Hi, we need a robot vacuum cleaner that also mops and steers by a laser scanner on top. It's for the appliance brand we supply. They want 30,000 a year in the middle price range, and every spring they sit down with us to push the price down. Cost matters a lot, so no part that does nothing. Returns go to their own repair bench, so a battery change should need just a screwdriver. Owners must be able to empty the dust, fill the water, wash the cloth and clean the filter and main brush without tools.

It has to get under furniture with 110 mm of room and turn on the spot in a 400 mm gap, loose bristles aside. Keep it under 4 kg dry. Suction is 4,000 Pa. The electrics run at 14.4 V and draw 75 W with everything on, and it should last an hour like that. I want 0.25 m/s across the floor, 15 mm door thresholds climbed, and room for 250 ml of dust and 150 ml of water.

It'll live among chair legs, pets, rugs and stairs. It should stop when it touches something ahead or to the side with less than 5 N, and it mustn't drive off a stair. It charges on the dock we already make: 20 V, 1.2 A, with two contacts 72 mm apart that meet the underside 48 mm behind the robot's nose, about 10 mm above the floor.

## Design

**What the rooms ask of it**

Three cases set the sizes. Furniture limits the height to 110 mm. A 400 mm gap limits the circle that the body sweeps. A 15 mm threshold sets the wheels, their torque and the underside. With everything on, 75 W at 14.4 V is 5.2 A, so an hour needs at least 5.2 Ah.

**A disc, with the battery in front**

A square-fronted body would take a wider brush, but its corners sweep the largest circle. In a 400 mm gap a square front could be only 400/√2 = 283 mm wide. A disc of 350 mm turns inside its own outline, so I take the disc.

The drive wheels stand on the cross diameter, with a caster ahead. The dustbin lies between the wheels, just behind the centre. The blower and the water tank fill the rear. The 410 g battery lies 98 mm ahead of the axle, and so adds 0.41 × 9.81 × 98/135 = 2.9 N to the caster. Placed as far behind, it would take the same load off.

**Seeing over its own lid**

The scanner looks out 86 mm above the floor, between the lid at 79 and the rim of a fixed turret cover at 92.6. Leaving the cover off would save 4.5 mm of height, but a sofa's edge would then bear on the turning head. The cover's three legs each block the laser over about 13°, and its sensor, 30 mm to the side, over another 13°.

A motor beside the head turns it at 6 turns a second through a round belt, 5 to 1. The head's 0.002 N·m is then 0.0004 N·m at the motor. One thin 6804 bearing carries the head.

**Keeping 4,000 Pa in the air path**

I buy the blower complete with its driver. Its 50 mm impeller at 30,000 rpm has a tip speed of 79 m/s. That gives ρu² = 7,400 Pa, so 4,000 Pa needs a pressure coefficient of 0.54, which is reasonable for a centrifugal wheel.

Air runs from the roller through a rubber bellows into the bin, up through mesh and filter, down a channel to the bin's rear window, and through the blower to a grille on the left. Most joints close on die-cut foam, typically 1.5 mm thick in a 1 mm gap. A rubber flap shuts the bin's inlet when the blower stops.

**A roller that follows the floor**

A roller fixed to the chassis would wipe the floor by about 0.8 mm and miss any deeper dip. Mine sits in a deck that pivots 48 mm ahead of it, and can sink 1.3 mm or rise 5.2. The deck rides on the roller's blades and on a rubber lip.

A 395 motor drives the roller through 6.5 to 1. The rated 0.06 N·m gives 3.0 N at the blade tips, and the current limit allows 0.1 N·m. The side brush has 32 to 1 and 0.04 N·m, or 0.5 N at its 75 mm reach.

**Wheels that reach down**

Each gear case is also the swing arm, which saves a separate bracket. The tyre is 66 mm across and drops 26 mm. A spring pulls with about 14 N, 40 mm above the pivot; the axle is 60 mm away, so the tyre presses with about 9 N.

Three spur stages give 40/11 × 42/12 × 46/10 = 58.5 to 1. At 87 rpm the robot does 0.30 m/s. The rated 0.22 N·m gives 6.7 N of push per wheel.

The threshold is the hard case. With all the weight on two wheels, each carries 17 N and has to lift it about an edge 27.7 mm ahead of the axle: 0.47 N·m. A full tank makes that 0.50, and 0.57 if the robot weighs the 4 kg allowed. A current limit of 0.7 A a wheel would give only 0.5, so I set it at 1 A, which gives 0.5/0.7 = 0.71 N·m. The edge also asks for a friction of 27.7/(33 − 15) = 1.5, more than smooth rubber has, so the tyre's lugs hook over it. The gaps between them run straight across the tread, since two staggered rows would bridge each other's. The wheel overhangs its 6800 ball bearing, so a plain stub in the gear cover steadies the far end of the shaft. The drop switch trips only after three quarters of the drop, so that a threshold doesn't halt the robot.

**Feeling a chair leg**

The bumper floats on three slotted tabs. Two sprung levers touch it 46° from the cross axis, so they feel blows from ahead and from the side. Each spring presses with 5.6 N on a 13 mm arm, which is 1.7 N at the tip. Together they resist a push from ahead with 2.4 N, and 2.9 N after the full 4 mm. Ribs on the chassis then take a hard knock. A lever breaks its light beam after 1.4 mm, and stopping from 0.30 m/s within the other 2.6 takes 0.3²/0.0052 = 17 m/s², more than the tyres can brake. So the controller slows the robot to 0.1 m/s before whatever it sees ahead, which asks for only 0.1²/0.0052 = 1.9 m/s².

**Water and cloth**

The tank forms the rear rim and pulls straight out. The mop plate clips under it, and a ramp of 28° leads it over edges. A pump of 20 ml a minute feeds a gutter with six drip holes. Running without a pause it would empty the tank in ten minutes, so the controller pulses it.

**Materials and tools at 30,000 a year**

Nearly all the plastic is injection moulded; at this volume the tools pay for themselves, and screw bosses, ducts and snaps come free. Walls are mostly 1.8 to 2.5 mm, with 0.6 to 1° of draft and faces that lean 3° where the mould's halves shut on each other.

- Chassis, deck and bottom cover, round the cells and boards: flame-retardant ABS. Other shells: ABS.
- Bin and its bending catches: polycarbonate.
- Wheel gear cases: glass-filled PA6, since they are also the arms.
- Gears: acetal and PA6, which alternate in the wheel drives, behind hobbed brass pinions.
- Roller core and lip: extruded. Foam seals: cut from sheet.

Bumper levers, hinge arms and gears serve both sides from one tool. The wheel hoods and gear cases are handed and need two.

**Power and leads**

Eight 18650 cells give 6.4 Ah. The main board lies over the battery, with keyed sockets along its edges; only leads with the same pin-out share a kind. Leads to the moving motors have slack. Those of scanner, keys and main brush lie in loops, and are plugged before the top or the brush deck is closed up.

**Building and mending it**

The chassis takes the caster, wheel modules, side brush drive, sensors, ducts, blower and board from above and below. The top is built apart, lowered on and screwed from below. Battery, brush deck, bottom cover, roller and side brush follow from underneath, then mop and bin.

The bin lifts out under the lid, and its whole top swings open for emptying. The filter has its own hatch. Two finger latches free the brush guard, and the roller tilts out. For the battery, the bench unclips the mop and undoes the side brush's one screw and five in the bottom cover.

**Check against the brief**

- Height 110 mm: met, 97.
- Turning in 400 mm: met, 355 over the mop cloth and 368 over the circle that the side brush's stiff arms sweep.
- Under 4 kg dry: 3.5 kg is an estimate; to be weighed.
- 4,000 Pa: the blower's rating; to be tested through the seals.
- 14.4 V: met by the pack. 75 W: not shown. Blower and brushes take 3.1 + 1.2 + 0.2 = 4.5 A, and the 5 V rail at its full 2 A another 0.7, which leaves nothing of the 5.2 A for wheels and pump. The real loads have to be added up, and trimmed if they exceed it.
- One hour: met on paper with new cells, 6.4/5.2 = 1.2 h. Worn to 80%, they give 5.1/5.2 = 0.98 h; if the hour must hold then too, which the buyer has to say, the pack needs larger cells.
- 0.25 m/s: met, 0.30.
- 15 mm threshold: to be tested. The nose clears 16 mm, and the wheels have 0.71/0.57 = 1.25 times the torque that a robot of 4 kg with a full tank needs, but the tyres' grip on the edge is unproven; the gears are to be tested for wear.
- Dust 250 ml: met, about 290, of which some 70 lies beside the filter and fills last.
- Water 150 ml: met, about 200.
- Touch under 5 N: missed at the turret; elsewhere 2.9 N from the springs, if the robot sees the obstacle and slows down first; friction to be tested. Missed too where it sees nothing and hits at full speed: the bumper needs a longer travel, to be worked out before release.
- Stairs: four cliff sensors guard the front half; to be tested. The front pair looks only 7.3 mm ahead of the caster, so keeping that off the edge takes 0.3²/0.0146 = 6.2 m/s². If the tyres can't brake so hard, the sensors must move forward. Nothing guards the rear, so the robot may back up only over floor it has just crossed.
- Dock: met, contacts 72 mm apart, 176.6 − 128.5 = 48 mm behind the nose and 9.6 mm above the floor. A full charge takes at least 92 Wh/24 W = 3.8 h.
- Care without tools, and a battery change with one screwdriver: met.
- Price: not costed; parts, tools and assembly have to be priced, and the brand's target asked for.

Two more weak spots remain. The turret stands above the bumper, so an edge between 78 and 97 mm high is felt only when the wheels stall; its cover must give way at less than 5 N and work a switch, with more room than the 0.9 mm that its legs now stand off the turning head. The cloth can't lift, so while it mops the robot turns back where its carpet sensor finds a rug; to have rugs vacuumed, the owner must unclip the mop.

The model that follows has neither such a turret cover nor the bumper's longer travel yet. The cover's springs, guides and switch and the bumper's travel are still to be worked out, and they hold up the release.

design.py (build123d, millimetres) builds the pieces and their assembly, and ends with product, the parts list, where each made piece names the folder of its shop programs. Its other words: bodies: what moves as one, the first standing still; joins: how the copies of a body hold; joints: a tree, each at 0 in the pose drawn; stops: copies that meet at the end of a range; couples: gears, screws, belts and cables; followers: pushed along until they touch; rolls: how it runs on the floor; springs: their two ends; cables: drawn only; order: each copy with the way it comes from, and how far; show: about six seconds of the product at work; along: threaded on before the wire is fixed; bends: pressed aside as the other moves; limbs: a latch, tab or flap that bends as part of its piece; yearly: how many are made in a year; spec: the ratings, loads, sizes and flows of such a product; drives: what moves each axis. Part 1 of 5:

FILE: design.py
"""Robot vacuum cleaner with mop and laser scanner. x is its right, y its front, z up."""

import math
from functools import cache

from build123d import *


SIDES = (1, -1)  # right, left
WALL, SKIN = 2, 2.5  # inner walls; bumper and side covers
DRAFT = 1
RIB_DRAFT = 0.6
SHUT_OFF = 3  # lean of the edges along which the halves of a mould shut on each other
ROOT_R, THIN_ROOT_R, RIB_ROOT_R = 1, 0.8, 0.5  # inside corners of walls, of thin walls, and of ribs and bosses
LEAD_IN = 0.3
PILOT, CLEAR, BOSS = 2.05, 2.9, 6  # for 2.6 thread-forming screws
SMALL_PILOT, SMALL_CLEAR, SMALL_BOSS = 1.75, 2.5, 5  # for 2.2 thread-forming screws
SEAL_WEB, SEAL_T, SEAL_GAP = 3.1, 1.5, 1  # foam seals: width, thickness and the gap that they close
KNURL_GRIP, BEARING_GRIP, GLUE_PLAY = 0.08, 0.09, 0.04  # on the diameter

# Body
BODY_R = 175
HEIGHT = 97
DECK_R = 157
DECK_TOP = 73
DECK_LOW = DECK_TOP - WALL
RIM_R = DECK_R + 0.3
TANK_HALF = 48  # degrees to each side of the rear
SIDE_END = -20
BRIM_R, BRIM_LOW = 165, 67.3

# Chassis and bottom cover
PLATE_LOW = 19
PLATE_TOP = PLATE_LOW + 3
WELL_FLOOR = PLATE_LOW + WALL  # under bin and tank
PLATE_R, PLATE_AT = 167, (0, -3)
REAR_WALL_R, FLANK_WALL_R = (149, 151.5), 167.6
BELLY, BELLY_REAR = 10, -83
BELLY_RAMP = [(156, BELLY), (164.6, 16), (166, PLATE_LOW)]  # radius, height: thresholds lift the robot on this 35 degree rim
BELLY_BAY = (132, -63.5)  # half width and front of the room for the mop's ramp
NEST_PLAY, NEST_H = 0.1, 1.5  # low fences that locate what is screwed to the plate
TOWER_D, TOWER_TOP = 10.2, 61
DECK_TOWERS = [(78, 68), (-90, 80), (125, -62), (-125, -62), (84, -91), (-58, -125)]
SIDE_TOWER_R, SIDE_TOWER_ANGLES = 165, (-12.5, -38)
BELLY_SCREWS = [(66, 139), (-66, 139), (0, 60), (140, -60), (-140, -60)]
BELLY_SEAT = 17
RIB, RIB_TOP = 1.8, 32
RIB_RUNS = [[(-26, 76.5), (-26, 47.3), (88, 47.3), (78, 68), (62, 77)], [(0, 47.3), (0, 76.5)], [(50, 47.3), (50, 76.5)], [(-90, 80), (-139, 86)], [(-79.5, 118.5), (-99, 129)],
            [(84, -91), (112, -97.8)], [(-58, -76), (-58, -125), (-112, -97.8)]]
PAIRED_RIB_RUNS = [[(21, 119), (21, 160.5)], [(159, -57), (140, -60), (125, -62), (130, -101.6)]]

# Front panel, turret and keys
TOP = 79
PANEL_R = 163
PANEL_LOW = TOP - 2.6
TURRET = (0, 70)
TURRET_R, TURRET_BRIM = 38, 92.6
TURRET_LEG_R, TURRET_LEG_ANGLES = 35, (90, 210, 330)
RIDGE_ROWS = [(17, 66, DECK_TOP), (18.5, 64.5, 75), (28.5, 53, 76.3), (32, 48, TOP)]  # rear edge, bulge radius, height
GUIDE_R, GUIDE_ANGLES = 148, (90, 35, 145)
PANEL_REAR_SCREWS = [(76, 42), (-76, 42)]
KEYS = [(12, 124), (-12, 124)]
KEY_D, KEY_STEM = 11, 5
KEY_MAT, KEY_WEB = (18, 1.2), (15.6, 0.5)  # diameter, thickness

# Lid
LID_R, LID_EDGE, LID_LOW = 170, 28, 76.5
LID_NOTCH_R = 57
LID_OPEN = 67
HINGE = (34, 72.5)  # y, z
HINGE_X, HINGE_W, HINGE_FOOT = 100, 9, 10
WASHER_GAP = 0.7
NECK_R = (17.6, 22.6)
LID_PATCH = (-25, 25, -52, -26)

# Bumper
BUMPER_LOW, BUMPER_TOP, BUMPER_END = 13, 78, -9
BUMPER_LIP_R = 167.3
END_BEVEL, END_BEVEL_FOOT = 25, 18  # angle, and the height where it runs out
BUMPER_TAB_Z = (DECK_TOP + 0.2, BUMPER_TOP - 0.92 * SKIN)
BUMPER_TRAVEL, BUMPER_SWING = 4, 1.1
BUMPER_STOPS = [(1, 50), (55, 35), (125, 35), (179, 50)]  # angle, top
STRIP_FROM, STRIP_LOW, STRIP_TOP = 10.5, 11, 20
STRIP_T, STRIP_RISE = 3.1, 2  # it rises by this angle toward the nose, where it clears a 15 mm threshold
STRIP_SCREW_R, STRIP_SCREW_ANGLES = 171, (30, 90, 150)
WALL_EYE_ANGLE, WALL_EYE_Z, WALL_EYE_SIZE = 14, 37, (28, 18)
WINDOW_W, WINDOW_Z = 60, (40, 54)
LEVER_AT, LEVER_Z = (74, 139.5), 38.5
LEVER_KNEE, LEVER_TIP_ANGLE = (163.5, 56), 46  # radius, angle; the tips feel blows from ahead and from the side
LEVER_SPRING_X, LEVER_SPRING_Y, FLAG_Y = (51, 66), 126.5, (137, 140)
BARRIER_AT, BARRIER_FOOT = (30, 144.5), (-3.4, 3.4, -6, 4.5)

# Bin and its well
BIN_X, BIN_REAR, BIN_FRONT = 99.5, -79, 1.5
BIN_STEP = (-38, -70.5)
BIN_FLANGE = (-101, 101, -80, 3)
BIN_SEAM = 61
BIN_RIM = BIN_SEAM - SEAL_GAP
BIN_HINGE, BIN_KNUCKLE, BIN_EAR = (0.6, 70.6), 4.6, (60, 68)  # y, z; diameter; x0, x1
BIN_SKIRT_FRONT, BIN_LIP_TOP = -2, 67.2
BIN_CATCH_X, BIN_CATCH_W, BIN_CATCH_Y = (64, -22), 16, (-75.5, -74.3)
BIN_WINDOW = (-32, 74, 25, 56)  # x0, x1, z0, z1
BIN_PARTITION, PASSAGE_REAR, PASSAGE_LOW = -64.9, -61.6, 58
BIN_BEAD, BEAD_X, BEAD_TOP = (-48, -30), 101.2, 66.1  # y0, y1
WELL_TONGUE = (-51, -27, 43, 68)  # y0, y1, root, top
INLET, FLAP_T = (-47, 47, -21.2, -13.4), 0.5
MAGNET_AT, MAGNET_SIZE, BIN_SENSOR_AT = (91, -68), (8, 3), (106.5, -68)
HATCH = (-70, 70, -66, -8.2)
HATCH_SEAL = (-68.8, 68.8, -65, -8.4)
HATCH_AXIS = (-4.8, 70.4)  # y, z
HATCH_RIBS = (-45, -15, 15, 45)
HATCH_KNUCKLE = 52
HATCH_GATE, HATCH_GATE_W = (HATCH[1], (HATCH[2] + HATCH[3]) / 2), 5
GRIP = (77, 94, -61, -15)
GRIP_LOW = 62
FILTER = (-65, 65, -57, -12)
FILTER_Z = (54, 66)
FILTER_BARS = (-32, 0, 32)
FILTER_TAB_RIBS, FILTER_TAB_TOP = [(0, -41.5 + 2.8 * k) for k in range(6)], FILTER_Z[1] + 4
FILTER_SEAT = FILTER_Z[0] - SEAL_GAP
MESH_LOW, MESH_INSET = 50.5, 3.2
PORT = (-14, 40)  # y, z of the inlet's centre on the well's slope
PORT_SIZE, GASKET_SIZE = (96, 14), (110, 26)
BELLOWS_LIP = [(1.2, 0, 1.4), (2.7, 1.9, 1.4)]  # height, flare, wall
BELLOWS_FOLD = [(-2.1, 0.1, 1.1), (-10.3, 6.5, 1.1)]
OUTLET = (-28, 54, 36)  # x0, x1, top
BIN_LIFT, BIN_SWING = 60, 6
BIN_SWING_AT, BIN_SWING_AXIS = (386, -1100, 457), (0.08, 0.33, 0.94)

# Tank and mop
TANK_INNER_R = 152
TANK_LOW = WELL_FLOOR + 0.3
TANK_BAND, TANK_STEP = 22.5, 68.3
LATCH_W, LATCH_R, LATCH_FLOOR, LATCH_TRAVEL = 44, 171.8, 44, 2.5
LATCH_SPRING_Y, LATCH_PEG, LATCH_GUIDE_TOP = -163, 10, 66
LATCH_FOOT, LATCH_RAMP = LATCH_FLOOR + LATCH_TRAVEL + 0.5, 22
VALVE_Z = 29
VENT_R, VENT_ANGLE = RIM_R - 2.15, -70
FILL_ANGLE, FILL_Z, FILL_SEAT, FILL_HALF = -57, 55, 155.3, 23  # a flat recess in the inner wall
FILL_HOLES = [(-2, 14), (-17.5, 3)]  # place along the recess and diameter: filler, anchor of the tether
MOP_R, MOP_FRONT, MOP_LOW, MOP_TOP = 176, -84, 3, 17.5
MOP_GAP = (35, 73, -141)  # x0, x1, front
MOP_HEEL, MOP_RAMP, MOP_NOSE = (-82.5, 1), 28, -64  # y, z of the ramp's foot; its angle; its front
MOP_TONGUE_X, MOP_TONGUE_W, MOP_TONGUE_END = 100, 12, -50.5
MOP_PADS = [(86, -120), (29, -152)]
HEM, HEM_PROUD = 3, 1.5
TAB_X, TAB_Y = (41, 44), (-161, -149)
CLIP_X, CLIP_Y = 39, (-158, -151)
GUTTER_Y, DRIP_HOLES = -104, (-100, -60, -20, 20, 60, 100)
HOOK_TAPES = [(-75, -127), (75, -127)]
HOOK_TAPE, HOOK_STRIP, HOOK_STRIP_AT = (60, 16), (280, 10), (0, -92.5)

# Drive wheels
TYRE_D, TYRE_X = 66, (112, 130)
AXLE = (0, TYRE_D / 2)  # y, z
HUB_R = 27
ARM_X, ARM_RISE, ARM_DROP = 131.5, 13, 25
ARM_PIVOT = (60, 26.5)  # y, z
ARM_SPLIT, ARM_DEPTH = 8, 18.5
CLUSTER_GATE, OUTPUT_GATE_R, GATE_GROOVE = (3.5, 0), 4.4, 0.4  # where gears are gated; the stubs of the output gears run in grooves of this depth
WHEEL_STAGES = [(0.8, 11, 40), (0.6, 12, 42), (0.5, 10, 46)]  # module, pinion, wheel, from the output to the motor
HOOD = (106, 154, -44, 68)
HOOD_ROOF, HOOD_CROWN = 63, 69.3
HOOD_SCREWS = [(116, -46.6), (141, -46.6), (103.4, 18), (103.4, 64)]
SPRING_X, SPRING_Z, SPRING_Y = 138, 66.5, (-26, 52)
SWITCH_X, SWITCH_AT, SWITCH_TILT = 146.4, (0.3, 59.5), 10.5  # y, z midway between its holes
SWITCH_SIZE, SWITCH_PITCH, SWITCH_TABS = (12.8, 6.5, 5.8), 6.5, (-5.08, 0, 5.08)  # subminiature microswitch 13 x 6 with lever
SWITCH_HINGE, SWITCH_LEVER, SWITCH_RANGE = (-5.4, -5.3), 54, (2, 12.5)  # the lever's slope at its stop and when free; it switches at 9.5

# Caster
CASTER_AT, CASTER_D, CASTER_TRAIL = (0, 140), 20, 5
CASTER_ROOF, CASTER_BUSH_TOP = 26, 36

# Main brush
ROLLER = (14, 19.5)  # y, z
ROLLER_R, CORE_R = 20.5, 11  # the blades wipe the floor by nearly 1 mm
ROLLER_POSE = 45
TUNNEL_X = (-77, 86)
ROLLER_X = (-74, 83)
BRUSH_RIM = 16
BRUSH_PIVOT_Y, BRUSH_ARMS, BRUSH_FLOAT, BRUSH_SINK = 62, (-22, 72), 6.2, 1.5
BRUSH_STAGES = [(0.6, 36, 28), (0.6, 15, 36), (0.6, 12, 42)]
BRUSH_BEARINGS = (165, 130, 130)  # direction from each axle to the next
BRUSH_SPLIT = 11.8
BRUSH_EARS = [(-13.6, 29.2), (-42, 3)]
BRUSH_RESTS = (-30, 30)
GUARD_LOW, GUARD_CLIPS, GUARD_CLIP_W, GUARD_LEAF = 4.5, (-63, 66), 8, 22
IDLE_BEARING_X = 92.3

# Side brush
SIDE_AT, SIDE_REACH, SIDE_POSE = (113, 94), 75, 28
SIDE_STAGES = [(0.6, 10, 54), (0.5, 10, 60)]
SIDE_BEARINGS = (-155, -138)
SIDE_SPLIT = 11.4
SIDE_EARS = [(-34.6, 3.9), (-34.9, -36.2), (21.2, 5.7)]
SIDE_COVER_EAR = (-7.5, -26.6)  # its screw keeps the case shut until it is mounted

# Scanner
SCAN_BASE = (63, 65)
SCAN_MOTOR_R, SCAN_MOTOR_ANGLE = 48, -20
SCAN_EARS = [(38, 60), (38, 130), (38, 240), (68, -20)]  # radius, angle
BELT_Z, BELT_D, BELT_R = 68.5, 1.5, (27.75, 5.5)
HEAD_R, HEAD_Z = 32, (75.5, 92.5)
HEAD_BOSS_R, BEAM_Z, BASELINE = 21.5, 86, 30

# Air and water
BLOWER_AT, BLOWER_R, BLOWER_Z = (0, -116), 31, (39, 60)
BLOWER_LUG_R, BLOWER_LUG_ANGLES, BLOWER_LUG_Z = 37, (-5, 200), 50
EXHAUST_ANGLE, EXHAUST_OFFSET, EXHAUST_LENGTH = 173, 16, 106
FOAM_STOP, FOAM_STOP_AT = (5, 2.8), 142  # length, thickness; distance from the blower's axis along the duct
FAN_DUCT_SCREWS = [(42, -100.5), (-26.5, -131)]
PUMP_AT, PUMP_SCREWS, NOZZLE_AT = (76, -108), [(-8, 0), (8, 0)], (50, GUTTER_Y)
PUMP_FOOT = (-12, 12, -8, 8)

# Electrics
BATTERY_AT, BATTERY_SIZE = (-4, 98), (133, 38, 38)
BAY = (-79, 63, 78, 118)
BAY_ROOF = 50.5
PACK_SOCKET, PACK_SOCKET_Z = (-78.3, -72.5, 87.5, 103.5), (43.5, 53.4)
BOARD, BOARD_CORNER = (-70, 70, 74, 128), 2
BOARD_Z, BOARD_T = 56, 1.6
BOARD_SCREWS = [(-52, 83), (52, 83), (-52, 113), (52, 113)]
KEY_BOARD, KEY_BOARD_CORNER = (-28, 28, 116, 138), 2
KEY_BOARD_Z = 64.9
KEY_BOARD_SCREWS = [(23, 124), (-23, 124)]
CLIFF_R, CLIFF_ANGLES, CLIFF_SOCKET = 148, (29, 74, 106, 151), (-1.9, 1.9, -3.3, 3.3)
CONTACTS, CONTACT_SEAT = [(36, 128.5), (-36, 128.5)], (24.4, 14.6)
CONTACT_SIZE, CONTACT_T = (18, 12), 0.4
CARPET_AT, SPEAKER_AT = (25, 58), (-101, 103)
LINE_SCREWS, LINE_Z = [(11, 149), (-11, 149)], 40
WALL_SENSOR_SCREW, SENSOR_FOOT = (159, 21), (-2.6, 2.6, -5, 5)
PLUG_SERIES = {"PH": (2, 5.5, (2, 3, 7)), "GH": (1.25, 4.3, (2, 3, 4, 5, 7, 8)), "VH": (3.96, 8.5, (3, 4))}  # JST: pitch, height, numbers of ways
PLUGS = {f"{series}{ways}": (ways, pitch, height) for series, (pitch, height, counts) in PLUG_SERIES.items() for ways in counts}
SOCKETS = {  # kind, place on the board's edge, direction of the mouth; only sockets with the same pin-out are of one kind
    "brush": ("PH2", (-70, 80.5), 180), "battery": ("VH3", (-70, 95.5), 180), "left wheel": ("PH7", (-70, 115.5), 180),
    "right wheel": ("PH7", (70, 84.5), 0), "blower": ("VH4", (70, 103), 0), "pump": ("PH2", (70, 118), 0), "side brush": ("PH2", (53, 128), 90),
    "speaker": ("GH2", (-55, 128), 90), "left sensors": ("GH7", (-36, 128), 90), "dock": ("PH3", (-8, 128), 90),
    "line": ("GH4", (-20, 128), 90), "keys": ("GH5", (8, 128), 90), "right sensors": ("GH7", (34, 128), 90),
    "scanner": ("GH8", (19, 74), -90), "carpet": ("GH4", (33, 74), -90), "bin": ("GH3", (45, 74), -90),
}
KEY_SOCKET = ("GH5", (-8, 138), 90)
VH_DEPTH, VH_HOLE = 13.6, 1.7  # from the board's edge to the pins of a JST VH socket; their holes


# ---------------------------------------------------------------- sketches and features


def polar(radius, angle, about=(0, 0)):
    return about[0] + radius * math.cos(math.radians(angle)), about[1] + radius * math.sin(math.radians(angle))


def both(points):
    return [(side * x, y) for side in SIDES for x, y in points]


def rect(x0, x1, y0, y1, radius=0, grow=0):
    (x0, x1), (y0, y1) = sorted((x0, x1)), sorted((y0, y1))
    with BuildSketch() as sketch:
        with Locations(((x0 + x1) / 2, (y0 + y1) / 2)):
            Rectangle(x1 - x0 + 2 * grow, y1 - y0 + 2 * grow)
        if radius:
            fillet(sketch.vertices(), radius + grow)
    return sketch.sketch


def rects(width, depth, *centres, radius=0):
    return Sketch() + [rect(x - width / 2, x + width / 2, y - depth / 2, y + depth / 2, radius) for x, y in centres]


def discs(diameter, *centres):
    with BuildSketch() as sketch:
        with Locations(*(centres or [(0, 0)])):
            Circle(diameter / 2)
    return sketch.sketch


def outline(*corners):
    """A polygon; a third number rounds that corner."""
    points = [corner[:2] for corner in corners]
    if sum(a[0] * b[1] - a[1] * b[0] for a, b in zip(points, points[1:] + points[:1])) < 0:
        points.reverse()
    with BuildSketch() as sketch:
        Polygon(*points, align=None)
        for x, y, radius in (corner for corner in corners if len(corner) > 2):
            fillet(sketch.vertices().sort_by_distance((x, y, 0))[0], radius)
    return sketch.sketch


def rounded(shape, radius, *near):
    with BuildSketch() as sketch:
        add(shape)
        fillet([sketch.vertices().sort_by_distance((x, y, 0))[0] for x, y in near], radius)
    return sketch.sketch


def sector(inner, outer, start, end, about=(0, 0)):
    middle = (start + end) / 2
    with BuildSketch() as sketch:
        with BuildLine():
            for radius in (inner, outer):
                ThreePointArc(*(polar(radius, angle, about) for angle in (start, middle, end)))
            for angle in (start, end):
                Line(polar(inner, angle, about), polar(outer, angle, about))
        make_face()
    return sketch.sketch if sketch.faces()[0].normal_at().Z > 0 else Sketch([-sketch.faces()[0]])


def tangent_angle(first, second):
    """Direction of the outward normal where a band runs anticlockwise from one circle (x, y, r) to the next."""
    dx, dy = second[0] - first[0], second[1] - first[1]
    return math.degrees(math.atan2(dy, dx) - math.acos((first[2] - second[2]) / math.hypot(dx, dy)))


def band(*circles, grow=0):
    """The outline of a band drawn tight round circles (x, y, r)."""
    circles = [(x, y, r + grow) for x, y, r in circles]
    here, angle, runs = min(circles, key=lambda c: c[1] - c[2]), -90, []
    while True:
        others = [c for c in circles if math.dist(c[:2], here[:2]) > abs(c[2] - here[2])]
        turn, following = min(((tangent_angle(here, c) - angle + 1e-6) % 360 - 1e-6, c) for c in others)
        if runs and (here, following) == runs[0][:2]:
            break
        angle += turn
        runs.append((here, following, angle))
        here = following
    edges = []
    for (a, b, angle), (_, _, leave) in zip(runs, runs[1:] + runs[:1]):
        sweep_angle = (leave - angle) % 360
        edges.append(Edge.make_line(polar(a[2], angle, a), polar(b[2], angle, b)))
        edges.append(Edge.make_three_point_arc(*(polar(b[2], angle + k * sweep_angle / 2, b) for k in range(3))))
    return Sketch([Face(Wire(edges))])


def frame_of(size, radius, web, grow=0):
    return rect(*size, radius, grow) - rect(*size, web + 0.5 - grow, grow - web)


def prism(sketch, start, end, lean=0, on=Plane.XY):
    """A sketch drawn from one level to another; it narrows by the draft angle as it goes."""
    way = on.z_dir * math.copysign(1, end - start)
    solids = []
    for face in sketch.faces():
        solid = Solid.extrude(on.offset(start) * face, way * abs(end - start))
        if lean:
            walls = [f for f in solid.faces() if abs(f.normal_at().dot(way)) < 0.5]
            solid = solid.draft(walls, Plane(on.offset(start).origin, z_dir=way), lean)
        solids.append(solid)
    return Part(solids)


def turned(corners, start=0, end=360, about=(0, 0)):
    """A section of (radius, height) corners swept round an upright axis."""
    section = Rot(0, 0, start) * (Plane.XZ * outline(*corners).faces()[0])
    return Pos(*about) * Solid.revolve(section, end - start, Axis.Z)


def across(corners, x0=-200, x1=200):
    """A side profile of (y, z) corners drawn along x."""
    return prism(outline(*corners), x0, x1, on=Plane.YZ)


def block(x0, x1, y0, y1, z0, z1):
    return prism(rect(x0, x1, y0, y1), z0, z1)


def join(shape):
    add(shape.solids())


def cut(shape):
    add(shape.solids(), mode=Mode.SUBTRACT)


def pad(sketch, start, end, lean=0, on=Plane.XY):
    join(prism(sketch, start, end, lean, on))


def pocket(sketch, start, end, lean=0, on=Plane.XY):
    cut(prism(sketch, start, end, lean, on))


def lead_in(diameter, level, way, *centres):
    """Chamfers the mouth of a hole that runs that way from the level."""
    r, inside = diameter / 2, level + way * (LEAD_IN + 0.2)
    for centre in centres or [(0, 0)]:
        cut(turned([(0, level), (r + LEAD_IN, level), (r - 0.2, inside), (0, inside)], about=centre))


def nose(diameter, level, way):
    """Chamfers the end of a spigot that runs that way from the level."""
    r = diameter / 2
    cut(turned([(r - LEAD_IN, level), (r + 0.3, level), (r + 0.3, level + way * (LEAD_IN + 0.3))]))


def round_edges(part, level, radius):
    """Rounds the outer rim of the flat face at that height."""
    face = max((f for f in part.faces().filter_by(Plane.XY) if abs(f.center().Z - level) < 1e-4), key=lambda f: f.area)
    fillet(face.outer_wire().edges(), radius)


def inside_corners(shape, level=None):
    """The edges in which faces meet in a sharp inside corner: all, or those at one height."""
    first, corners = {}, ShapeList()
    for face in shape.faces():
        for edge in face.edges():
            if edge.length < 1e-3 or level is not None and any(abs((edge @ t).Z - level) > 1e-4 for t in (0, 0.5, 1)):
                continue
            normal = face.normal_at(edge @ 0.5)
            if edge in first and first[edge].dot(normal) > 0.25:
                corners.append(edge)
            first[edge] = normal.cross(edge % 0.5)
    return corners


def round_new_corners(part, radius):
    """Rounds the inside corners that the last feature has made."""
    fillet(inside_corners(part) & part.edges(Select.LAST), radius)


def mirrored(shape, plane=Plane.YZ):
    with BuildPart() as part:
        add(shape)
        mirror(about=plane, mode=Mode.REPLACE)
    return part.part


def swung(at, axis, angle):
    return Pos(*at) * Location((0, 0, 0), axis, angle) * Pos(*(-v for v in at))


def facing(angle, height=0):
    """An upright plane through the body's axis that looks outward at that angle."""
    return Plane((0, 0, height), x_dir=(*polar(1, angle + 90), 0), z_dir=(*polar(1, angle), 0))


def slope(point, gap=0):
    """The plane of the well's 45 degree slope; its normal points up and back, into the well."""
    return Plane((0, *point), x_dir=(1, 0, 0), z_dir=(0, -1, 1)).offset(gap)


SWITCH_HOLES = [polar(way * SWITCH_PITCH / 2, SWITCH_TILT, SWITCH_AT) for way in SIDES]
SIDE_TOWERS = [polar(SIDE_TOWER_R, angle) for angle in SIDE_TOWER_ANGLES]
GUIDES = [polar(GUIDE_R, angle) for angle in GUIDE_ANGLES]
TURRET_LEGS = [polar(TURRET_LEG_R, angle, TURRET) for angle in TURRET_LEG_ANGLES]
STRIP_SCREWS = [polar(STRIP_SCREW_R, angle) for angle in STRIP_SCREW_ANGLES]
SCAN_SCREWS = [polar(radius, angle) for radius, angle in SCAN_EARS]
SCAN_MOTOR = polar(SCAN_MOTOR_R, SCAN_MOTOR_ANGLE)
BLOWER_LUGS = [polar(BLOWER_LUG_R, angle) for angle in BLOWER_LUG_ANGLES]
CLIFFS = [Pos(*polar(CLIFF_R, angle)) * Rot(0, 0, angle) for angle in CLIFF_ANGLES]
TANK_ENDS = (-90 - TANK_HALF, -90 + TANK_HALF)


def moved(points, by):
    return [(x + by[0], y + by[1]) for x, y in points]


# ---------------------------------------------------------------- gears

BACKLASH = 0.1  # tooth thinning, in modules
PINION_SHIFT = 0.4
GEAR_PIN = 2


def shift_of(pinion):
    return PINION_SHIFT if pinion < 14 else 0


def tip_radius(module, count, shift):
    return module * (count / 2 + shift + (0.9 if shift > 0 else 1))


def teeth(module, count, shift=0):
    """Involute teeth of 20 degrees, one of them on +x."""
    pitch, pressure = module * count / 2, math.radians(20)
    base, root, tip = pitch * math.cos(pressure), pitch + module * (shift - 1.25), tip_radius(module, count, shift)
    involute = lambda angle: math.tan(angle) - angle
    half = lambda r: math.degrees((math.pi / 2 + 2 * shift * math.tan(pressure) - BACKLASH) / count + involute(pressure) - involute(math.acos(min(base / r, 1))))
    foot = max(base, root)
    flank = [(r, half(r)) for r in (foot, (foot + tip) / 2, tip)]
    edges, step = [], 360 / count
    for k in range(count):
        rising, falling = ([polar(r, k * step + way * a) for r, a in flank] for way in (-1, 1))
        gap = [polar(root, k * step + flank[0][1]), polar(root, (k + 1) * step - flank[0][1])]
        edges += [Edge.make_three_point_arc(*rising), Edge.make_line(rising[2], falling[2]), Edge.make_three_point_arc(*falling[::-1]), Edge.make_line(*gap)]
        if foot > root:
            edges += [Edge.make_line(falling[0], gap[0]), Edge.make_line(gap[1], polar(foot, (k + 1) * step - flank[0][1]))]
    return Sketch([Face(Wire(edges))])


def pinion_teeth(stage):
    return teeth(stage[0], stage[1], shift_of(stage[1]))


def wheel_teeth(stage):
    return teeth(stage[0], stage[2], -shift_of(stage[1]))


def gear_train(stages, bearings, start=0):
    """(x, y, angle) of each axle from the output to the motor, with the teeth in mesh."""
    axles = [(0, 0, start)]
    for (module, pinion, wheel), bearing in zip(stages, bearings):
        x, y, angle = axles[-1]
        axles.append((*polar(module * (pinion + wheel) / 2, bearing, (x, y)), bearing + 180 + 180 / pinion - (angle - bearing) * wheel / pinion))
    return axles


def cluster_gear(driven, driving, wheel_z, pinion_top):
    with BuildPart() as gear:
        pad(wheel_teeth(driven), *wheel_z)
        pad(pinion_teeth(driving), wheel_z[1], pinion_top)
        pocket(discs(driven[0] * (driven[2] - 7)) - band((0, 0, 2.7), (*CLUSTER_GATE, 1)), wheel_z[0], wheel_z[0] + 1.6, DRAFT)  # the hub's lobe carries the gate, clear of the thrust face
        pocket(discs(GEAR_PIN + 0.1), wheel_z[0], pinion_top)
        lead_in(GEAR_PIN + 0.1, wheel_z[0], 1)
    return gear.part


def case_ears(ears, circles, diameter):
    """Screw ears, each tied to the nearest part of the case."""
    middle = lambda ear: min(circles, key=lambda c: math.dist(ear, c[:2]) - c[2])
    inward = lambda ear: polar(5, math.degrees(math.atan2(middle(ear)[1] - ear[1], middle(ear)[0] - ear[0])), ear)
    return Sketch() + [band((*ear, diameter / 2), (*inward(ear), diameter / 2 - 0.5)) for ear in ears]


def gate_groove():
    return discs(2 * OUTPUT_GATE_R + 2.4) - discs(2 * OUTPUT_GATE_R - 2.4)


def gear_tub(circles, ears, split, motor, motor_angle, motor_screws):
    """The half of a gear case that carries the motor, which seats on z = 0."""
    boss, pitch, hole = motor_screws
    with BuildPart() as tub:
        pad(band(*circles), split, 0, DRAFT)
        pad(case_ears(ears, circles, SMALL_BOSS + 0.3), split, 0, DRAFT)
        pocket(band(*circles, grow=-1.8), split, WALL, DRAFT)
        round_new_corners(tub, THIN_ROOT_R)
        pocket(discs(SMALL_PILOT, *ears), split, 0, RIB_DRAFT)
        pocket(discs(boss + 0.1, motor) + discs(hole, *(polar(way * pitch / 2, motor_angle, motor) for way in SIDES)), 0, WALL)
        lead_in(boss + 0.1, 0, 1, motor)
    return tub.part


WHEEL_AXLES = gear_train(WHEEL_STAGES, [ARM_RISE] * 3)
WHEEL_CASE = [(0, 0, 19.3), (*WHEEL_AXLES[3][:2], 14.5)]
WHEEL_EARS = [polar(32.6, ARM_RISE + 37), polar(32.6, ARM_RISE - 37), polar(21.9, ARM_RISE + 180)]
PIVOT = (ARM_PIVOT[0] - AXLE[0], ARM_PIVOT[1] - AXLE[1])
BRUSH_AXLES = gear_train(BRUSH_STAGES, BRUSH_BEARINGS, ROLLER_POSE)
BRUSH_CASE = [(x, y, r) for (x, y, _), r in zip(BRUSH_AXLES, (13.6, 14, 15.8, 14.6))]
SIDE_AXLES = gear_train(SIDE_STAGES, SIDE_BEARINGS, -SIDE_POSE)
SIDE_CASE = [(x, y, r) for (x, y, _), r in zip(SIDE_AXLES, (19.3, 18.1, 13.6))]
*SIDE_MOUNTS, SIDE_COVER_SCREW = [(SIDE_AT[0] + x, SIDE_AT[1] - y) for x, y in (*SIDE_EARS, SIDE_COVER_EAR)]
SMALL_MOTOR, LARGE_MOTOR = (6.4, 17, 2.3), (10, 16, 2.8)  # boss, screw centres, screw hole


def arm_stop_y():
    """Where the chassis plate ends, so that the arm's lower wall meets it at full drop."""
    normal = tangent_angle(*WHEEL_CASE) + ARM_DROP
    hub = polar(math.hypot(*PIVOT), math.degrees(math.atan2(-PIVOT[1], -PIVOT[0])) + ARM_DROP, ARM_PIVOT)
    y, z = polar(WHEEL_CASE[0][2], normal, hub)
    return y + (PLATE_TOP - z) / math.tan(math.radians(normal + 90))


# ---------------------------------------------------------------- chassis and covers


def brush_opening():
    return outline((-95.5, -21.8, 2), (99.6, -21.8, 2), (99.6, 45.5, 2), (-27.8, 45.5, 2), (-27.8, 71, 2), (-95.5, 71, 2))


def wheel_openings():
    return Sketch() + [rect(side * (HOOD[0] + 3.5), side * (HOOD[1] - 2.5), -36, arm_stop_y(), 2) for side in SIDES]


def valve_passage():
    return prism(discs(6, (0, VALVE_Z)), REAR_WALL_R[0] - 1.5, 200, on=Plane.XZ)


def speaker_holes():
    return discs(3.5, SPEAKER_AT, *(polar(r, a, SPEAKER_AT) for r, n in ((5, 6), (10, 12)) for a in range(0, 360, 360 // n)))


def bumper_stop(angle, top):
    """The rib on which the bumper's shell lands at the end of its slide or swing."""
    across_x, ahead = polar(1, angle)
    gap = 0.04 + max(BUMPER_TRAVEL * ahead, GUIDE_R * math.radians(BUMPER_SWING) * abs(across_x))
    root = PLATE_R - 1.5 + PLATE_AT[1] * ahead
    section = [(root, PLATE_LOW), *((bumper_radius(SKIN, z) - gap, z) for z in (PLATE_LOW, top)), (root, top)]
    return turned(section, angle - 2, angle + 2) & prism(Rot(0, 0, angle) * rect(150, 180, -1.4, 1.4), PLATE_LOW, top + 1, RIB_DRAFT)


def fence(foot, *centres, radius=0.3):
    """A low wall round a rectangular foot; its draft leads the foot in."""
    for centre in centres:
        pad(Pos(*centre) * (rect(*foot, radius, NEST_PLAY + 1.4) - rect(*foot, radius, NEST_PLAY)), PLATE_TOP, PLATE_TOP + NEST_H, 10)


def rib(*ends):
    """It stands on a slice of the chassis' plate."""
    with BuildPart() as part:
        pad(band(*((*end, RIB / 2) for end in ends), grow=RIB_ROOT_R + 0.1), PLATE_TOP - 1, PLATE_TOP)
        pad(band(*((*end, RIB / 2) for end in ends)), PLATE_TOP, RIB_TOP, RIB_DRAFT)
        round_new_corners(part, RIB_ROOT_R)
    return part.part


def contact_seats(grow=0):
    return rects(*(size + 2 * grow for size in CONTACT_SEAT), *CONTACTS, radius=2.4 + grow)


def make_chassis():
    towers = DECK_TOWERS + both(SIDE_TOWERS)
    blower_posts = moved(BLOWER_LUGS, BLOWER_AT)
    with BuildPart() as chassis:
        flanks = sector(140, 172.3, TANK_ENDS[1] + 0.2, -7.5) + sector(140, 172.3, 187.5, 360 + TANK_ENDS[0] - 0.2)
        pad(discs(2 * PLATE_R + 0.6, PLATE_AT) + flanks, PLATE_LOW, PLATE_TOP)
        # walls behind the bumper and round the tank
        for start, end in ((-6, 6), (67, 77), (103, 113), (138, 153), (162, 186)):
            pad(sector(PLATE_R - 3.2, PLATE_R, start, end, PLATE_AT), PLATE_TOP, BRIM_LOW, RIB_DRAFT)
        for start, end in ((-40, -9), (189, 202)):
            pad(sector(FLANK_WALL_R, 170.6, start, end), PLATE_TOP, TOWER_TOP - 3, RIB_DRAFT)
        pad(sector(PLATE_R - 3.2, PLATE_R - 0.3, 52, 140, PLATE_AT), PLATE_TOP, RIB_TOP + 1, RIB_DRAFT)
        pad(sector(FLANK_WALL_R, 170.3, 201, 221), PLATE_TOP, RIB_TOP - 2, RIB_DRAFT)
        tank_room = rounded(sector(REAR_WALL_R[1], 180, TANK_ENDS[0] - 0.2, TANK_ENDS[1] + 0.2), ROOT_R, *(polar(REAR_WALL_R[1], end) for end in TANK_ENDS))
        pad(sector(REAR_WALL_R[0] - 0.8, 171.5, TANK_ENDS[0] - 1.2, TANK_ENDS[1] + 1.2) - tank_room, PLATE_TOP, 62, RIB_DRAFT)
        pad(discs(TOWER_D, *both(SIDE_TOWERS[:1])), PLATE_TOP, TOWER_TOP, RIB_DRAFT)  # these towers blend into the flanks
        fillet([edge for edge in inside_corners(chassis) & chassis.edges(Select.LAST) if abs((edge % 0.5).Z) > 0.9], ROOT_R + 0.2)
        inner_faces = (PLATE_R - 3.2, FLANK_WALL_R, REAR_WALL_R[0] - 0.8)
        fillet([edge for edge in inside_corners(chassis, PLATE_TOP).filter_by(GeomType.CIRCLE) if any(abs(edge.radius - r) < 0.01 for r in inner_faces)], ROOT_R)
        # the battery bay and the deck's towers flare into the plate; stops and ribs
        pad(rect(*BAY, 2, 2.9), PLATE_TOP, BAY_ROOF + WALL, DRAFT)
        round_new_corners(chassis, ROOT_R)
        pad(discs(TOWER_D, *DECK_TOWERS), PLATE_TOP, TOWER_TOP, RIB_DRAFT)
        round_new_corners(chassis, ROOT_R)
        for stop in BUMPER_STOPS:
            join(bumper_stop(*stop))
        for run in RIB_RUNS + [[(side * x, y) for x, y in run] for run in PAIRED_RIB_RUNS for side in SIDES]:
            for start, end in zip(run, run[1:]):
                join(rib(start, end))
        pocket(tank_room + (bin_plan(0.45) & rect(-110, 110, -90, -25.2)), PLATE_TOP, WELL_FLOOR)
        fillet(inside_corners(chassis, WELL_FLOOR).filter_by_position(Axis.Y, -200, BIN_REAR - 5), THIN_ROOT_R)  # round the tank
        pad(rect(OUTLET[0] + 0.2, OUTLET[1] - 0.2, BIN_REAR - 2.4, BIN_REAR - 0.45), PLATE_TOP, BIN_WINDOW[2], DRAFT)  # this sill backs the outlet gasket
        pad(sector(REAR_WALL_R[0] + 0.45, REAR_WALL_R[1] - 0.45, TANK_ENDS[0], TANK_ENDS[1]), 62, DECK_LOW, RIB_DRAFT)
        pocket(rect(-17, 17, -156, -144), DECK_LOW, 59.5, DRAFT)  # the latch passes here
        cut(valve_passage())
        # battery bay and caster well, open from below
        pad(discs(BOSS, *BOARD_SCREWS), BAY_ROOF + WALL, BOARD_Z, DRAFT)
        pocket(rect(*BAY, 2, 0.3), PLATE_LOW, BAY_ROOF, DRAFT)
        join(turned([(0, PLATE_TOP - 1), (20, PLATE_TOP - 1), (20, PLATE_TOP), (18.5, PLATE_TOP, THIN_ROOT_R), (18.4, CASTER_ROOF + WALL), (0, CASTER_ROOF + WALL)], about=CASTER_AT))
        pad(discs(8.4, CASTER_AT), CASTER_ROOF + WALL, CASTER_BUSH_TOP, DRAFT)
        pad(discs(BOSS, *LINE_SCREWS), CASTER_ROOF + WALL, LINE_Z, DRAFT)
        pocket(discs(33.4, CASTER_AT), PLATE_LOW, CASTER_ROOF, DRAFT)
        fillet(inside_corners(chassis, BAY_ROOF) + inside_corners(chassis, CASTER_ROOF), ROOT_R)
        pocket(discs(4.3, CASTER_AT), CASTER_ROOF, CASTER_BUSH_TOP, RIB_DRAFT)
        lead_in(4.3, CASTER_ROOF, 1, CASTER_AT)
        # hollow towers for the shell screws, and posts
        pad(discs(TOWER_D, *both(SIDE_TOWERS[1:])), PLATE_TOP, TOWER_TOP, RIB_DRAFT)
        pad(discs(9.2, *DECK_TOWERS) - discs(BOSS + 2 * NEST_PLAY, *DECK_TOWERS), TOWER_TOP, TOWER_TOP + NEST_H, 10)  # these cups locate the deck
        pocket(discs(6.8, *towers), PLATE_LOW, TOWER_TOP - WALL, RIB_DRAFT)
        pocket(discs(CLEAR, *towers), TOWER_TOP - WALL, TOWER_TOP)
        pad(discs(7.2, *blower_posts), PLATE_TOP, BLOWER_LUG_Z, DRAFT)
        pocket(discs(4, *blower_posts), PLATE_LOW, BLOWER_LUG_Z - 8, RIB_DRAFT)
        pad(discs(BOSS, *BELLY_SCREWS), PLATE_TOP, PLATE_TOP + 6, DRAFT)
        pocket(discs(PILOT, *BELLY_SCREWS), PLATE_LOW, PLATE_TOP + 6, RIB_DRAFT)
        pocket(discs(PILOT, *blower_posts), BLOWER_LUG_Z, BLOWER_LUG_Z - 8, RIB_DRAFT)
        pocket(discs(SMALL_PILOT, *BOARD_SCREWS), BOARD_Z, BAY_ROOF, RIB_DRAFT)
        pocket(discs(PILOT, *LINE_SCREWS), LINE_Z, CASTER_ROOF + WALL, RIB_DRAFT)
        # pivots and spring cradles of the bumper levers
        pad(discs(8, *both([LEVER_AT])), PLATE_TOP, LEVER_Z - 1.6, DRAFT)
        pad(discs(4.6, *both([LEVER_AT])), LEVER_Z - 1.6, LEVER_Z + 1.7)
        pocket(discs(4, *both([LEVER_AT])), PLATE_LOW, LEVER_Z - 5, DRAFT)
        pocket(discs(SMALL_PILOT, *both([LEVER_AT])), LEVER_Z + 1.7, LEVER_Z - 5, RIB_DRAFT)
        seat, y = LEVER_SPRING_X[0], LEVER_SPRING_Y
        for side in SIDES:
            pad(rect(side * (seat - 2), side * (seat + 5), BAY[3] + 1, y + 5), PLATE_TOP, LEVER_Z + 3, RIB_DRAFT)
            pocket(rect(side * (seat - 0.05), side * (seat + 6), y - 3.3, y + 3.3, RIB_ROOT_R), LEVER_Z + 3, PLATE_TOP, RIB_DRAFT)
            pad(rect(side * (seat - 1), side * (seat + 4.8), y - 0.8, y + 0.8), PLATE_TOP, LEVER_Z - 3.05, RIB_DRAFT)
            pad(rect(side * (seat + 0.5), side * (seat + 2.7), y + 4, FLAG_Y[0] + 0.14), PLATE_TOP, LEVER_Z + 1.5, RIB_DRAFT)  # the lever rests on this rib, and so centres the bumper
        # nests of wheel hoods, fan duct, pump and sensors
        hood_nests = discs(BOSS + 3, HOOD_SCREWS[1], HOOD_SCREWS[3]) - hood_feet(NEST_PLAY) - rect(*HOOD, 6, NEST_PLAY)
        duct_nests = discs(BOSS + 3, *FAN_DUCT_SCREWS) - fan_duct_feet(NEST_PLAY) - fan_duct_plan(-NEST_PLAY)
        pad(hood_nests + mirror(hood_nests, Plane.YZ, mode=Mode.PRIVATE) + duct_nests, PLATE_TOP, PLATE_TOP + NEST_H)
        fence(PUMP_FOOT, PUMP_AT, radius=2)
        fence(BARRIER_FOOT, *both([BARRIER_AT]))
        fence(SENSOR_FOOT, BIN_SENSOR_AT, WALL_SENSOR_SCREW)
        # hollow seats of the charging contacts reach down through the bottom cover
        pad(contact_seats(), PLATE_LOW, BELLY, DRAFT)
        pocket(contact_seats(-1.6), PLATE_TOP, BELLY + WALL, DRAFT)
        fillet(inside_corners(chassis, PLATE_LOW) + inside_corners(chassis, BELLY + WALL), RIB_ROOT_R)
        pocket(contact_slots(), BELLY, BELLY + WALL)
        # seats of carpet sensor, speaker and drip nozzle, and the cradle of the exhaust duct
        pad(discs(19.4, CARPET_AT) + discs(8, NOZZLE_AT), PLATE_TOP, PLATE_TOP + 1)
        pad(discs(31.4, SPEAKER_AT), PLATE_TOP, PLATE_TOP + 1)
        round_new_corners(chassis, RIB_ROOT_R)
        pad(discs(31.4, SPEAKER_AT) - discs(28.2, SPEAKER_AT), PLATE_TOP + 1, PLATE_TOP + 3)
        pocket(discs(16.15, CARPET_AT) + discs(24.4, SPEAKER_AT) + discs(4, NOZZLE_AT), PLATE_LOW, PLATE_TOP + 1)
        pad(Pos(*BLOWER_AT) * Rot(0, 0, EXHAUST_ANGLE) * rect(122, 124, -EXHAUST_OFFSET - 8, -EXHAUST_OFFSET + 8), PLATE_TOP, 34.9, DRAFT)
        pad(Pos(*BLOWER_AT) * Rot(0, 0, EXHAUST_ANGLE) * rects(*FOAM_STOP, (FOAM_STOP_AT, -EXHAUST_OFFSET), radius=1), PLATE_TOP, BLOWER_Z[1], RIB_DRAFT)  # this post keeps the foam pad in the duct's mouth
        round_new_corners(chassis, RIB_ROOT_R)
        # openings and holes in the plate
        holes = discs(9.4, SIDE_AT) + discs(4.8, SIDE_COVER_SCREW) + [place * rect(*CLIFF_SOCKET, 0, GLUE_PLAY) for place in CLIFFS]
        holes += discs(CLEAR, *both(HOOD_SCREWS), *FAN_DUCT_SCREWS, *moved(PUMP_SCREWS, PUMP_AT))
        holes += discs(SMALL_CLEAR, *SIDE_MOUNTS, *both([BARRIER_AT]), WALL_SENSOR_SCREW, BIN_SENSOR_AT)
        guide_slots = rects(TAB_X[1] - TAB_X[0] + 0.6, 26, *both([(sum(TAB_X) / 2, TAB_Y[1] + 0.8 - 13)]))
        pocket(brush_opening() + wheel_openings() + holes + guide_slots, PLATE_LOW, PLATE_TOP)
        pocket(rect(*PACK_SOCKET, 0, 0.1), BAY_ROOF - ROOT_R, BAY_ROOF + WALL)
    return chassis.part


def contact_slots():
    return rects(CONTACT_T + 0.5, 4, *((x + way * (CONTACT_SIZE[0] - CONTACT_T - CONTACT_BEND) / 2, y) for x, y in CONTACTS for way in SIDES))


def belly_skin(inset):
    (r0, z0), (r1, z1), (r2, z2) = BELLY_RAMP
    dish = turned([(0, z0 + inset), (r0 - 0.3 * inset, z0 + inset), (r1 - 0.8 * inset, z1 + 0.7 * inset), (r2 - 1.1 * inset, z2), (0, z2)], about=PLATE_AT)
    rear_slope = lambda y: [(y + inset, PLATE_LOW), (y + 9 + inset, BELLY - 1 + inset / 2)]
    half, front = BELLY_BAY
    bay = across([*rear_slope(front), (-100, BELLY - 1), (-100, PLATE_LOW)]) & prism(rect(-half - inset, half + inset, -110, 0), BELLY - 1, PLATE_LOW, DRAFT)
    return (dish & across([*rear_slope(BELLY_REAR), (200, BELLY - 1), (200, PLATE_LOW)])) - bay

def make_bottom_cover():
    floor = BELLY + WALL
    with BuildPart() as cover:
        join(belly_skin(0))
        cut(belly_skin(WALL))
        # it is thicker and ribbed where thresholds strike it, but not under battery and sensors
        seats = rect(*BAY, 0, 0.3) + discs(17, CARPET_AT) + [place * rect(-4.3, 4.3, -8.3, 8.3) for place in CLIFFS]
        pad((discs(2 * PLATE_R - 19, PLATE_AT) & rect(-170, 170, BELLY_BAY[1] + 8, 170)) - seats, floor, floor + 0.8)
        pad(rects(RIB, 32, *((x, -40) for x in range(-90, 91, 45))) + rects(182, RIB, (0, -42)), floor, PLATE_LOW - 0.2, RIB_DRAFT)
        join(prism(discs(9.4, *BELLY_SCREWS), floor, PLATE_LOW, DRAFT) & belly_skin(1))
        pocket(discs(6, *BELLY_SCREWS), BELLY, BELLY_SEAT, DRAFT)
        pocket(discs(CLEAR, *BELLY_SCREWS), BELLY_SEAT, PLATE_LOW)
        # sockets of the mop's tongues, and ribs round the battery
        for x in (side * MOP_TONGUE_X for side in SIDES):
            socket = (x - MOP_TONGUE_W / 2 - 0.15, x + MOP_TONGUE_W / 2 + 0.15, BELLY_BAY[1] - 5, MOP_TONGUE_END + 0.4)
            join(prism(rect(*socket, 0, RIB), floor, PLATE_LOW - 0.2, RIB_DRAFT) & belly_skin(1))
            pocket(rect(*socket), floor, PLATE_LOW, -RIB_DRAFT)
        pad(rect(BAY[0], BAY[1], BAY[2] - 1, BAY[2] + 0.6) + rect(BAY[0], BAY[1], BAY[3] - 0.6, BAY[3] + 1), floor, PLATE_LOW - 0.2, RIB_DRAFT)
        pad(discs(28.4, SPEAKER_AT) - discs(25, SPEAKER_AT), floor, PLATE_LOW - 0.2, RIB_DRAFT)  # this collar leads the speaker's sound to its grille
        # saddles of the brush deck's trunnions, and the rests that it hangs on when the robot is lifted
        for x in (x + way * 6 for x in BRUSH_ARMS for way in SIDES):
            pad(rect(x - 1.2, x + 1.2, BRUSH_PIVOT_Y - 6, BRUSH_PIVOT_Y + 6), floor, PLATE_LOW - 0.1, RIB_DRAFT)
            notch = band((BRUSH_PIVOT_Y, BRUSH_RIM, 2.9), (BRUSH_PIVOT_Y, BRUSH_RIM + 6, 3))
            pocket(notch, x - 2, x + 2, on=Plane.YZ)
        pad(rects(14, 2.2, *((x, -20.7) for x in BRUSH_RESTS)), floor, BRUSH_RIM - (BRUSH_PIVOT_Y + 21.5) * math.sin(math.radians(BRUSH_SINK)))
        openings = outline((-95, -19.4, 2), (100.5, -19.4, 2), (100.5, 43, 2), (-75, 43, 2), (-75, 62, 2), (-95, 62, 2))
        openings += rects(18, 30, *((x, -19) for x in GUARD_CLIPS), radius=6)  # a finger reaches each of the guard's latches
        openings += discs(11, SIDE_AT) + discs(13, CARPET_AT) + speaker_holes() + contact_seats(0.2)
        openings += [place * rect(-2.8, 2.8, -6.5, 6.5, 1) for place in CLIFFS]
        pocket(openings, BELLY, floor + 0.8)
        pocket(discs(34, CASTER_AT) + [rect(side * (TYRE_X[0] - 2), side * (HOOD[1] - 2), -33, 44, 4) for side in SIDES], BELLY, PLATE_LOW, RIB_DRAFT)
    return cover.part


def bin_plan(grow):
    (step_x, step_y), x, rear, front = BIN_STEP, BIN_X + grow, BIN_REAR - grow, BIN_FRONT + 1.5 + grow
    return outline((-x, front, 5 + grow), (x, front, 5 + grow), (x, rear, 5 + grow), (step_x - grow, rear, 3.2 + grow), (step_x - grow, step_y - grow), (-x, step_y - grow, 5 + grow))


def well_room():
    shaft = prism(bin_plan(1.3), DECK_LOW, PLATE_TOP - 1, DRAFT)
    front = across([(-100, 75), (3.3, 75), (3.2, 64), (2.5, 64), (2.4, 56.4, ROOT_R), (-25, 29, ROOT_R + WALL), (-25.2, 19), (-100, 19)])
    rebate = rect(*BIN_FLANGE, 5, 0.3)
    return (shaft & front & prism(rebate, 0, DECK_TOP)) + prism(rebate, DECK_LOW, DECK_TOP + 1)


def deck_skin(inset=0):
    return [(0, BRIM_LOW), (BRIM_R - 5 * inset, BRIM_LOW), (BRIM_R - 5 * inset, BRIM_LOW + 1.7), (160, 69.3, WALL), (DECK_R, DECK_TOP), (0, DECK_TOP)]


def tongue_slots():
    """They free a tongue in each side wall of the well; the bin's bead snaps into its window."""
    y0, y1, root, top = WELL_TONGUE
    shape = rect(y0 - 1.2, y1 + 1.2, root, DECK_LOW - 2) - rect(y0, y1, root - 1, top) + rect(BIN_BEAD[0] - 0.6, BIN_BEAD[1] + 0.6, BEAD_TOP - 1.8, BEAD_TOP + 0.5)
    return [prism(shape, side * (BIN_X + 0.5), side * 200, on=Plane.YZ) for side in SIDES]


def outlet_notch():
    return prism(rect(OUTLET[0], OUTLET[1], BIN_REAR - 6, BIN_REAR + 2), PLATE_TOP, OUTLET[2], SHUT_OFF)


def make_deck():
    towers, scanner = DECK_TOWERS, moved(SCAN_SCREWS, TURRET)
    hinges = [side * HINGE_X for side in SIDES]
    with BuildPart() as deck:
        pad(discs(2 * DECK_R), DECK_LOW, DECK_TOP)
        pad((discs(2 * DECK_R - 18) & rect(-160, 160, -142, 160)) - rect(-86, 86, 14, 160) - discs(12, *GUIDES), DECK_LOW, DECK_LOW - 0.9)  # thicker where it spans the wheels and the blower
        brim = [(153, DECK_LOW), (154.5, DECK_LOW, WALL), (158.4, BRIM_LOW), (BRIM_R, BRIM_LOW), (BRIM_R, BRIM_LOW + 1.7), (160, 69.3, WALL), (DECK_R, DECK_TOP), (153, DECK_TOP)]
        join(turned(brim, -6, 186))
        # bin well
        pad(rect(*BIN_FLANGE, 5, 2.2), DECK_LOW, DECK_LOW - 2)
        round_new_corners(deck, ROOT_R)
        front = across([(-100, 75), (5.1, 75), (4.4, 55.6, ROOT_R + WALL), (-23, 28.2, ROOT_R), (-23.2, 19), (-100, 19)])
        join(prism(rounded(bin_plan(3.3), ROOT_R, (BIN_STEP[0] - 3.3, BIN_STEP[1] - 3.3)), DECK_LOW - 2, PLATE_TOP, DRAFT) & front)
        wall, ledge, reach = BIN_STEP[1] - 3.35, DECK_LOW - 2, ROOT_R + 0.5  # a radius under the flange, where it overhangs the well's step
        join(across([(wall - reach, ledge + 0.5), (wall - reach, ledge), (wall, ledge, ROOT_R), (wall + 0.1, ledge - reach), (wall + 0.5, ledge - reach), (wall + 0.5, ledge + 0.5)], 5 - BIN_X, BIN_STEP[0] - 5))
        cut(well_room())
        pocket(rect(-PORT_SIZE[0] / 2 - 2, PORT_SIZE[0] / 2 + 2, PORT[0] - 6.2, PORT[0] + 7.6, 3), PORT[1] - 11, PORT[1] + 9)
        cut(outlet_notch())
        pad(sector(149.6, 151.4, -96, -84), DECK_LOW, TANK_STEP + 0.2)  # catch of the tank latch
        round_new_corners(deck, RIB_ROOT_R)
        for side, slots in zip(SIDES, tongue_slots()):
            cut(slots)
            pocket(rect(side * BIN_X, side * (BEAD_X + 0.2), BIN_BEAD[0] - 0.6, BIN_BEAD[1] + 0.6), DECK_LOW - 2, DECK_TOP)
        # bosses
        pad(discs(BOSS + 0.3, *towers), DECK_LOW, TOWER_TOP, DRAFT)
        round_new_corners(deck, RIB_ROOT_R)
        pocket(discs(PILOT, *towers), TOWER_TOP, DECK_LOW, RIB_DRAFT)
        pad(discs(SMALL_BOSS, *scanner), DECK_LOW, SCAN_BASE[1], DRAFT)
        round_new_corners(deck, RIB_ROOT_R)
        pocket(discs(SMALL_PILOT, *scanner), SCAN_BASE[1], DECK_TOP, RIB_DRAFT)
        pad(discs(SMALL_BOSS, *KEY_BOARD_SCREWS), DECK_LOW, KEY_BOARD_Z + BOARD_T, DRAFT)
        round_new_corners(deck, RIB_ROOT_R)
        pocket(discs(SMALL_PILOT, *KEY_BOARD_SCREWS), KEY_BOARD_Z + BOARD_T, DECK_TOP, RIB_DRAFT)
        # slots for the hinge arms, which wave washers press against the left wall, and troughs for their pins
        pad(rects(23.4, 10, *((x, HINGE[0]) for x in hinges)), DECK_LOW, DECK_LOW - 1.4)
        for x in hinges:
            pocket(rect(x - HINGE_W / 2, x + HINGE_W / 2 + WASHER_GAP, HINGE[0] - NECK_R[1] - 0.4, HINGE[0] + 4), DECK_LOW - 1.4, DECK_TOP)
            pocket(band((*HINGE, 1.55), (HINGE[0], HINGE[1] + 3, 1.6)), x - 10.2, x + 10.2, on=Plane.YZ)
        pocket(discs(2 * HEAD_R + 1.4, TURRET) + discs(KEY_D + 2, *KEYS), DECK_LOW, DECK_TOP)
        pocket(discs(SMALL_CLEAR, *GUIDES, *PANEL_REAR_SCREWS, *TURRET_LEGS), DECK_LOW, DECK_TOP)
    return deck.part


def rim_section(inset, inner, foot=PLATE_LOW):
    """Section of the chamfered rim that the side covers and the tank share."""
    return [(inner, foot), (BODY_R - inset, foot), (BODY_R - 0.8 - inset, 65.4 - 0.4 * inset, 7 - inset), (168 - 0.45 * inset, 72.3 - inset, 4 - inset),
            (RIM_R, DECK_TOP - inset), (inner, DECK_TOP - inset)]


def cover_parting(z):
    """Radius of the line that climbs across each end of a side cover, from its outer edge inward."""
    return BODY_R - (z - PLATE_LOW - 2) * math.tan(math.radians(SHUT_OFF))


def cover_bevels():
    """They give the mould's halves a leaning face to shut on"""
    bevels, top = [], DECK_TOP + 1
    for angle, way, upper, lower in ((0, 1, SIDE_END, SIDE_END - 0.6), (TANK_ENDS[1] + 0.05, -1, 0, (DECK_TOP - PLATE_LOW) * math.tan(math.radians(RIB_DRAFT)))):
        foot, head = (Vector(math.sqrt(cover_parting(z) ** 2 - y ** 2), y, z) for y, z in ((lower, PLATE_LOW), (upper, top)))
        outward = Vector(*polar(1, -way * END_BEVEL))
        bevels.append(Rot(0, 0, angle) * Solid.extrude(Face(Wire.make_polygon([foot - outward, foot + outward * 8, foot + (8, way, 0)])), head - foot))
    return Part(bevels)


def side_cover_room():
    """The inner half of the mould; beyond the cover's ends it leans."""
    leaning = [(147, PLATE_LOW), (cover_parting(PLATE_LOW) - 0.05, PLATE_LOW), (cover_parting(DECK_TOP) - 0.05, DECK_TOP), (150, DECK_TOP)]
    return turned(rim_section(0, 140), -55, 5) & turned(leaning, -56, 6)


def side_cover():
    with BuildPart() as cover:
        join(turned(rim_section(0, 150), -50, 0))
        cut(turned(rim_section(SKIN, 149, 10), -55, 5))
        pad(discs(BOSS + 0.3, *SIDE_TOWERS), DECK_LOW + 0.3, TOWER_TOP, DRAFT)
        pocket(discs(PILOT, *SIDE_TOWERS), TOWER_TOP, DECK_LOW - 0.8, RIB_DRAFT)
        add(prism(sector(140, 185, TANK_ENDS[1] + 0.05, 3), DECK_TOP, 10, RIB_DRAFT), mode=Mode.INTERSECT)
        add(across([(-150, PLATE_LOW - 0.01), (SIDE_END - 0.6, PLATE_LOW - 0.01, 4), (SIDE_END, DECK_TOP + 1), (-150, DECK_TOP + 1)]), mode=Mode.INTERSECT)
        cut(cover_bevels())
        pocket(discs(2 * RIM_R), 60, 80)
    return cover.part


def grille_slots():
    """Exhaust grille."""
    slots = rects(30, 2.6, *((-86, z) for z in range(33, 60, 5)), radius=1)
    return prism(slots, -200, -130, on=Plane.YZ) - prism(discs(2 * 171), 0, 80)


def grille_slide():
    return grille_slots() + (block(-200, -130, -104, -68, 30, 62) - turned(rim_section(0, 100), 190, 230))


def make_right_side_cover():
    return side_cover()


def make_left_side_cover():
    with BuildPart() as cover:
        add(mirrored(side_cover()))
        cut(grille_slots())
    return cover.part


def bulged(edge, radius, reach=190):
    """All that lies ahead of a straight edge with a blended bulge round the turret."""
    blend = 74 - radius + edge - 17
    across_x = math.sqrt((radius + blend) ** 2 - (TURRET[1] - edge + blend) ** 2)
    angle = math.degrees(math.atan2(TURRET[1] - edge + blend, -across_x))
    flare = [polar(blend, a, (across_x, edge - blend)) for a in (angle, (angle + 90) / 2, 90)]
    left = [(-x, y) for x, y in flare]
    corners = [flare[2], (reach, edge), (reach, reach), (-reach, reach), (-reach, edge), left[2]]
    edges = [Edge.make_three_point_arc(*left[::-1]), Edge.make_three_point_arc(left[0], (0, TURRET[1] - radius), flare[0]), Edge.make_three_point_arc(*flare)]
    return Face(Wire(edges + [Edge.make_line(a, b) for a, b in zip(corners, corners[1:])]))


def ridge(rows):
    return Solid.make_loft([Pos(0, 0, z) * bulged(edge, radius).outer_wire() for edge, radius, z in rows], ruled=True)


def panel_skin():
    return turned([(0, DECK_TOP), (PANEL_R, DECK_TOP), (PANEL_R - 0.1, TOP, 1.8), (0, TOP)])
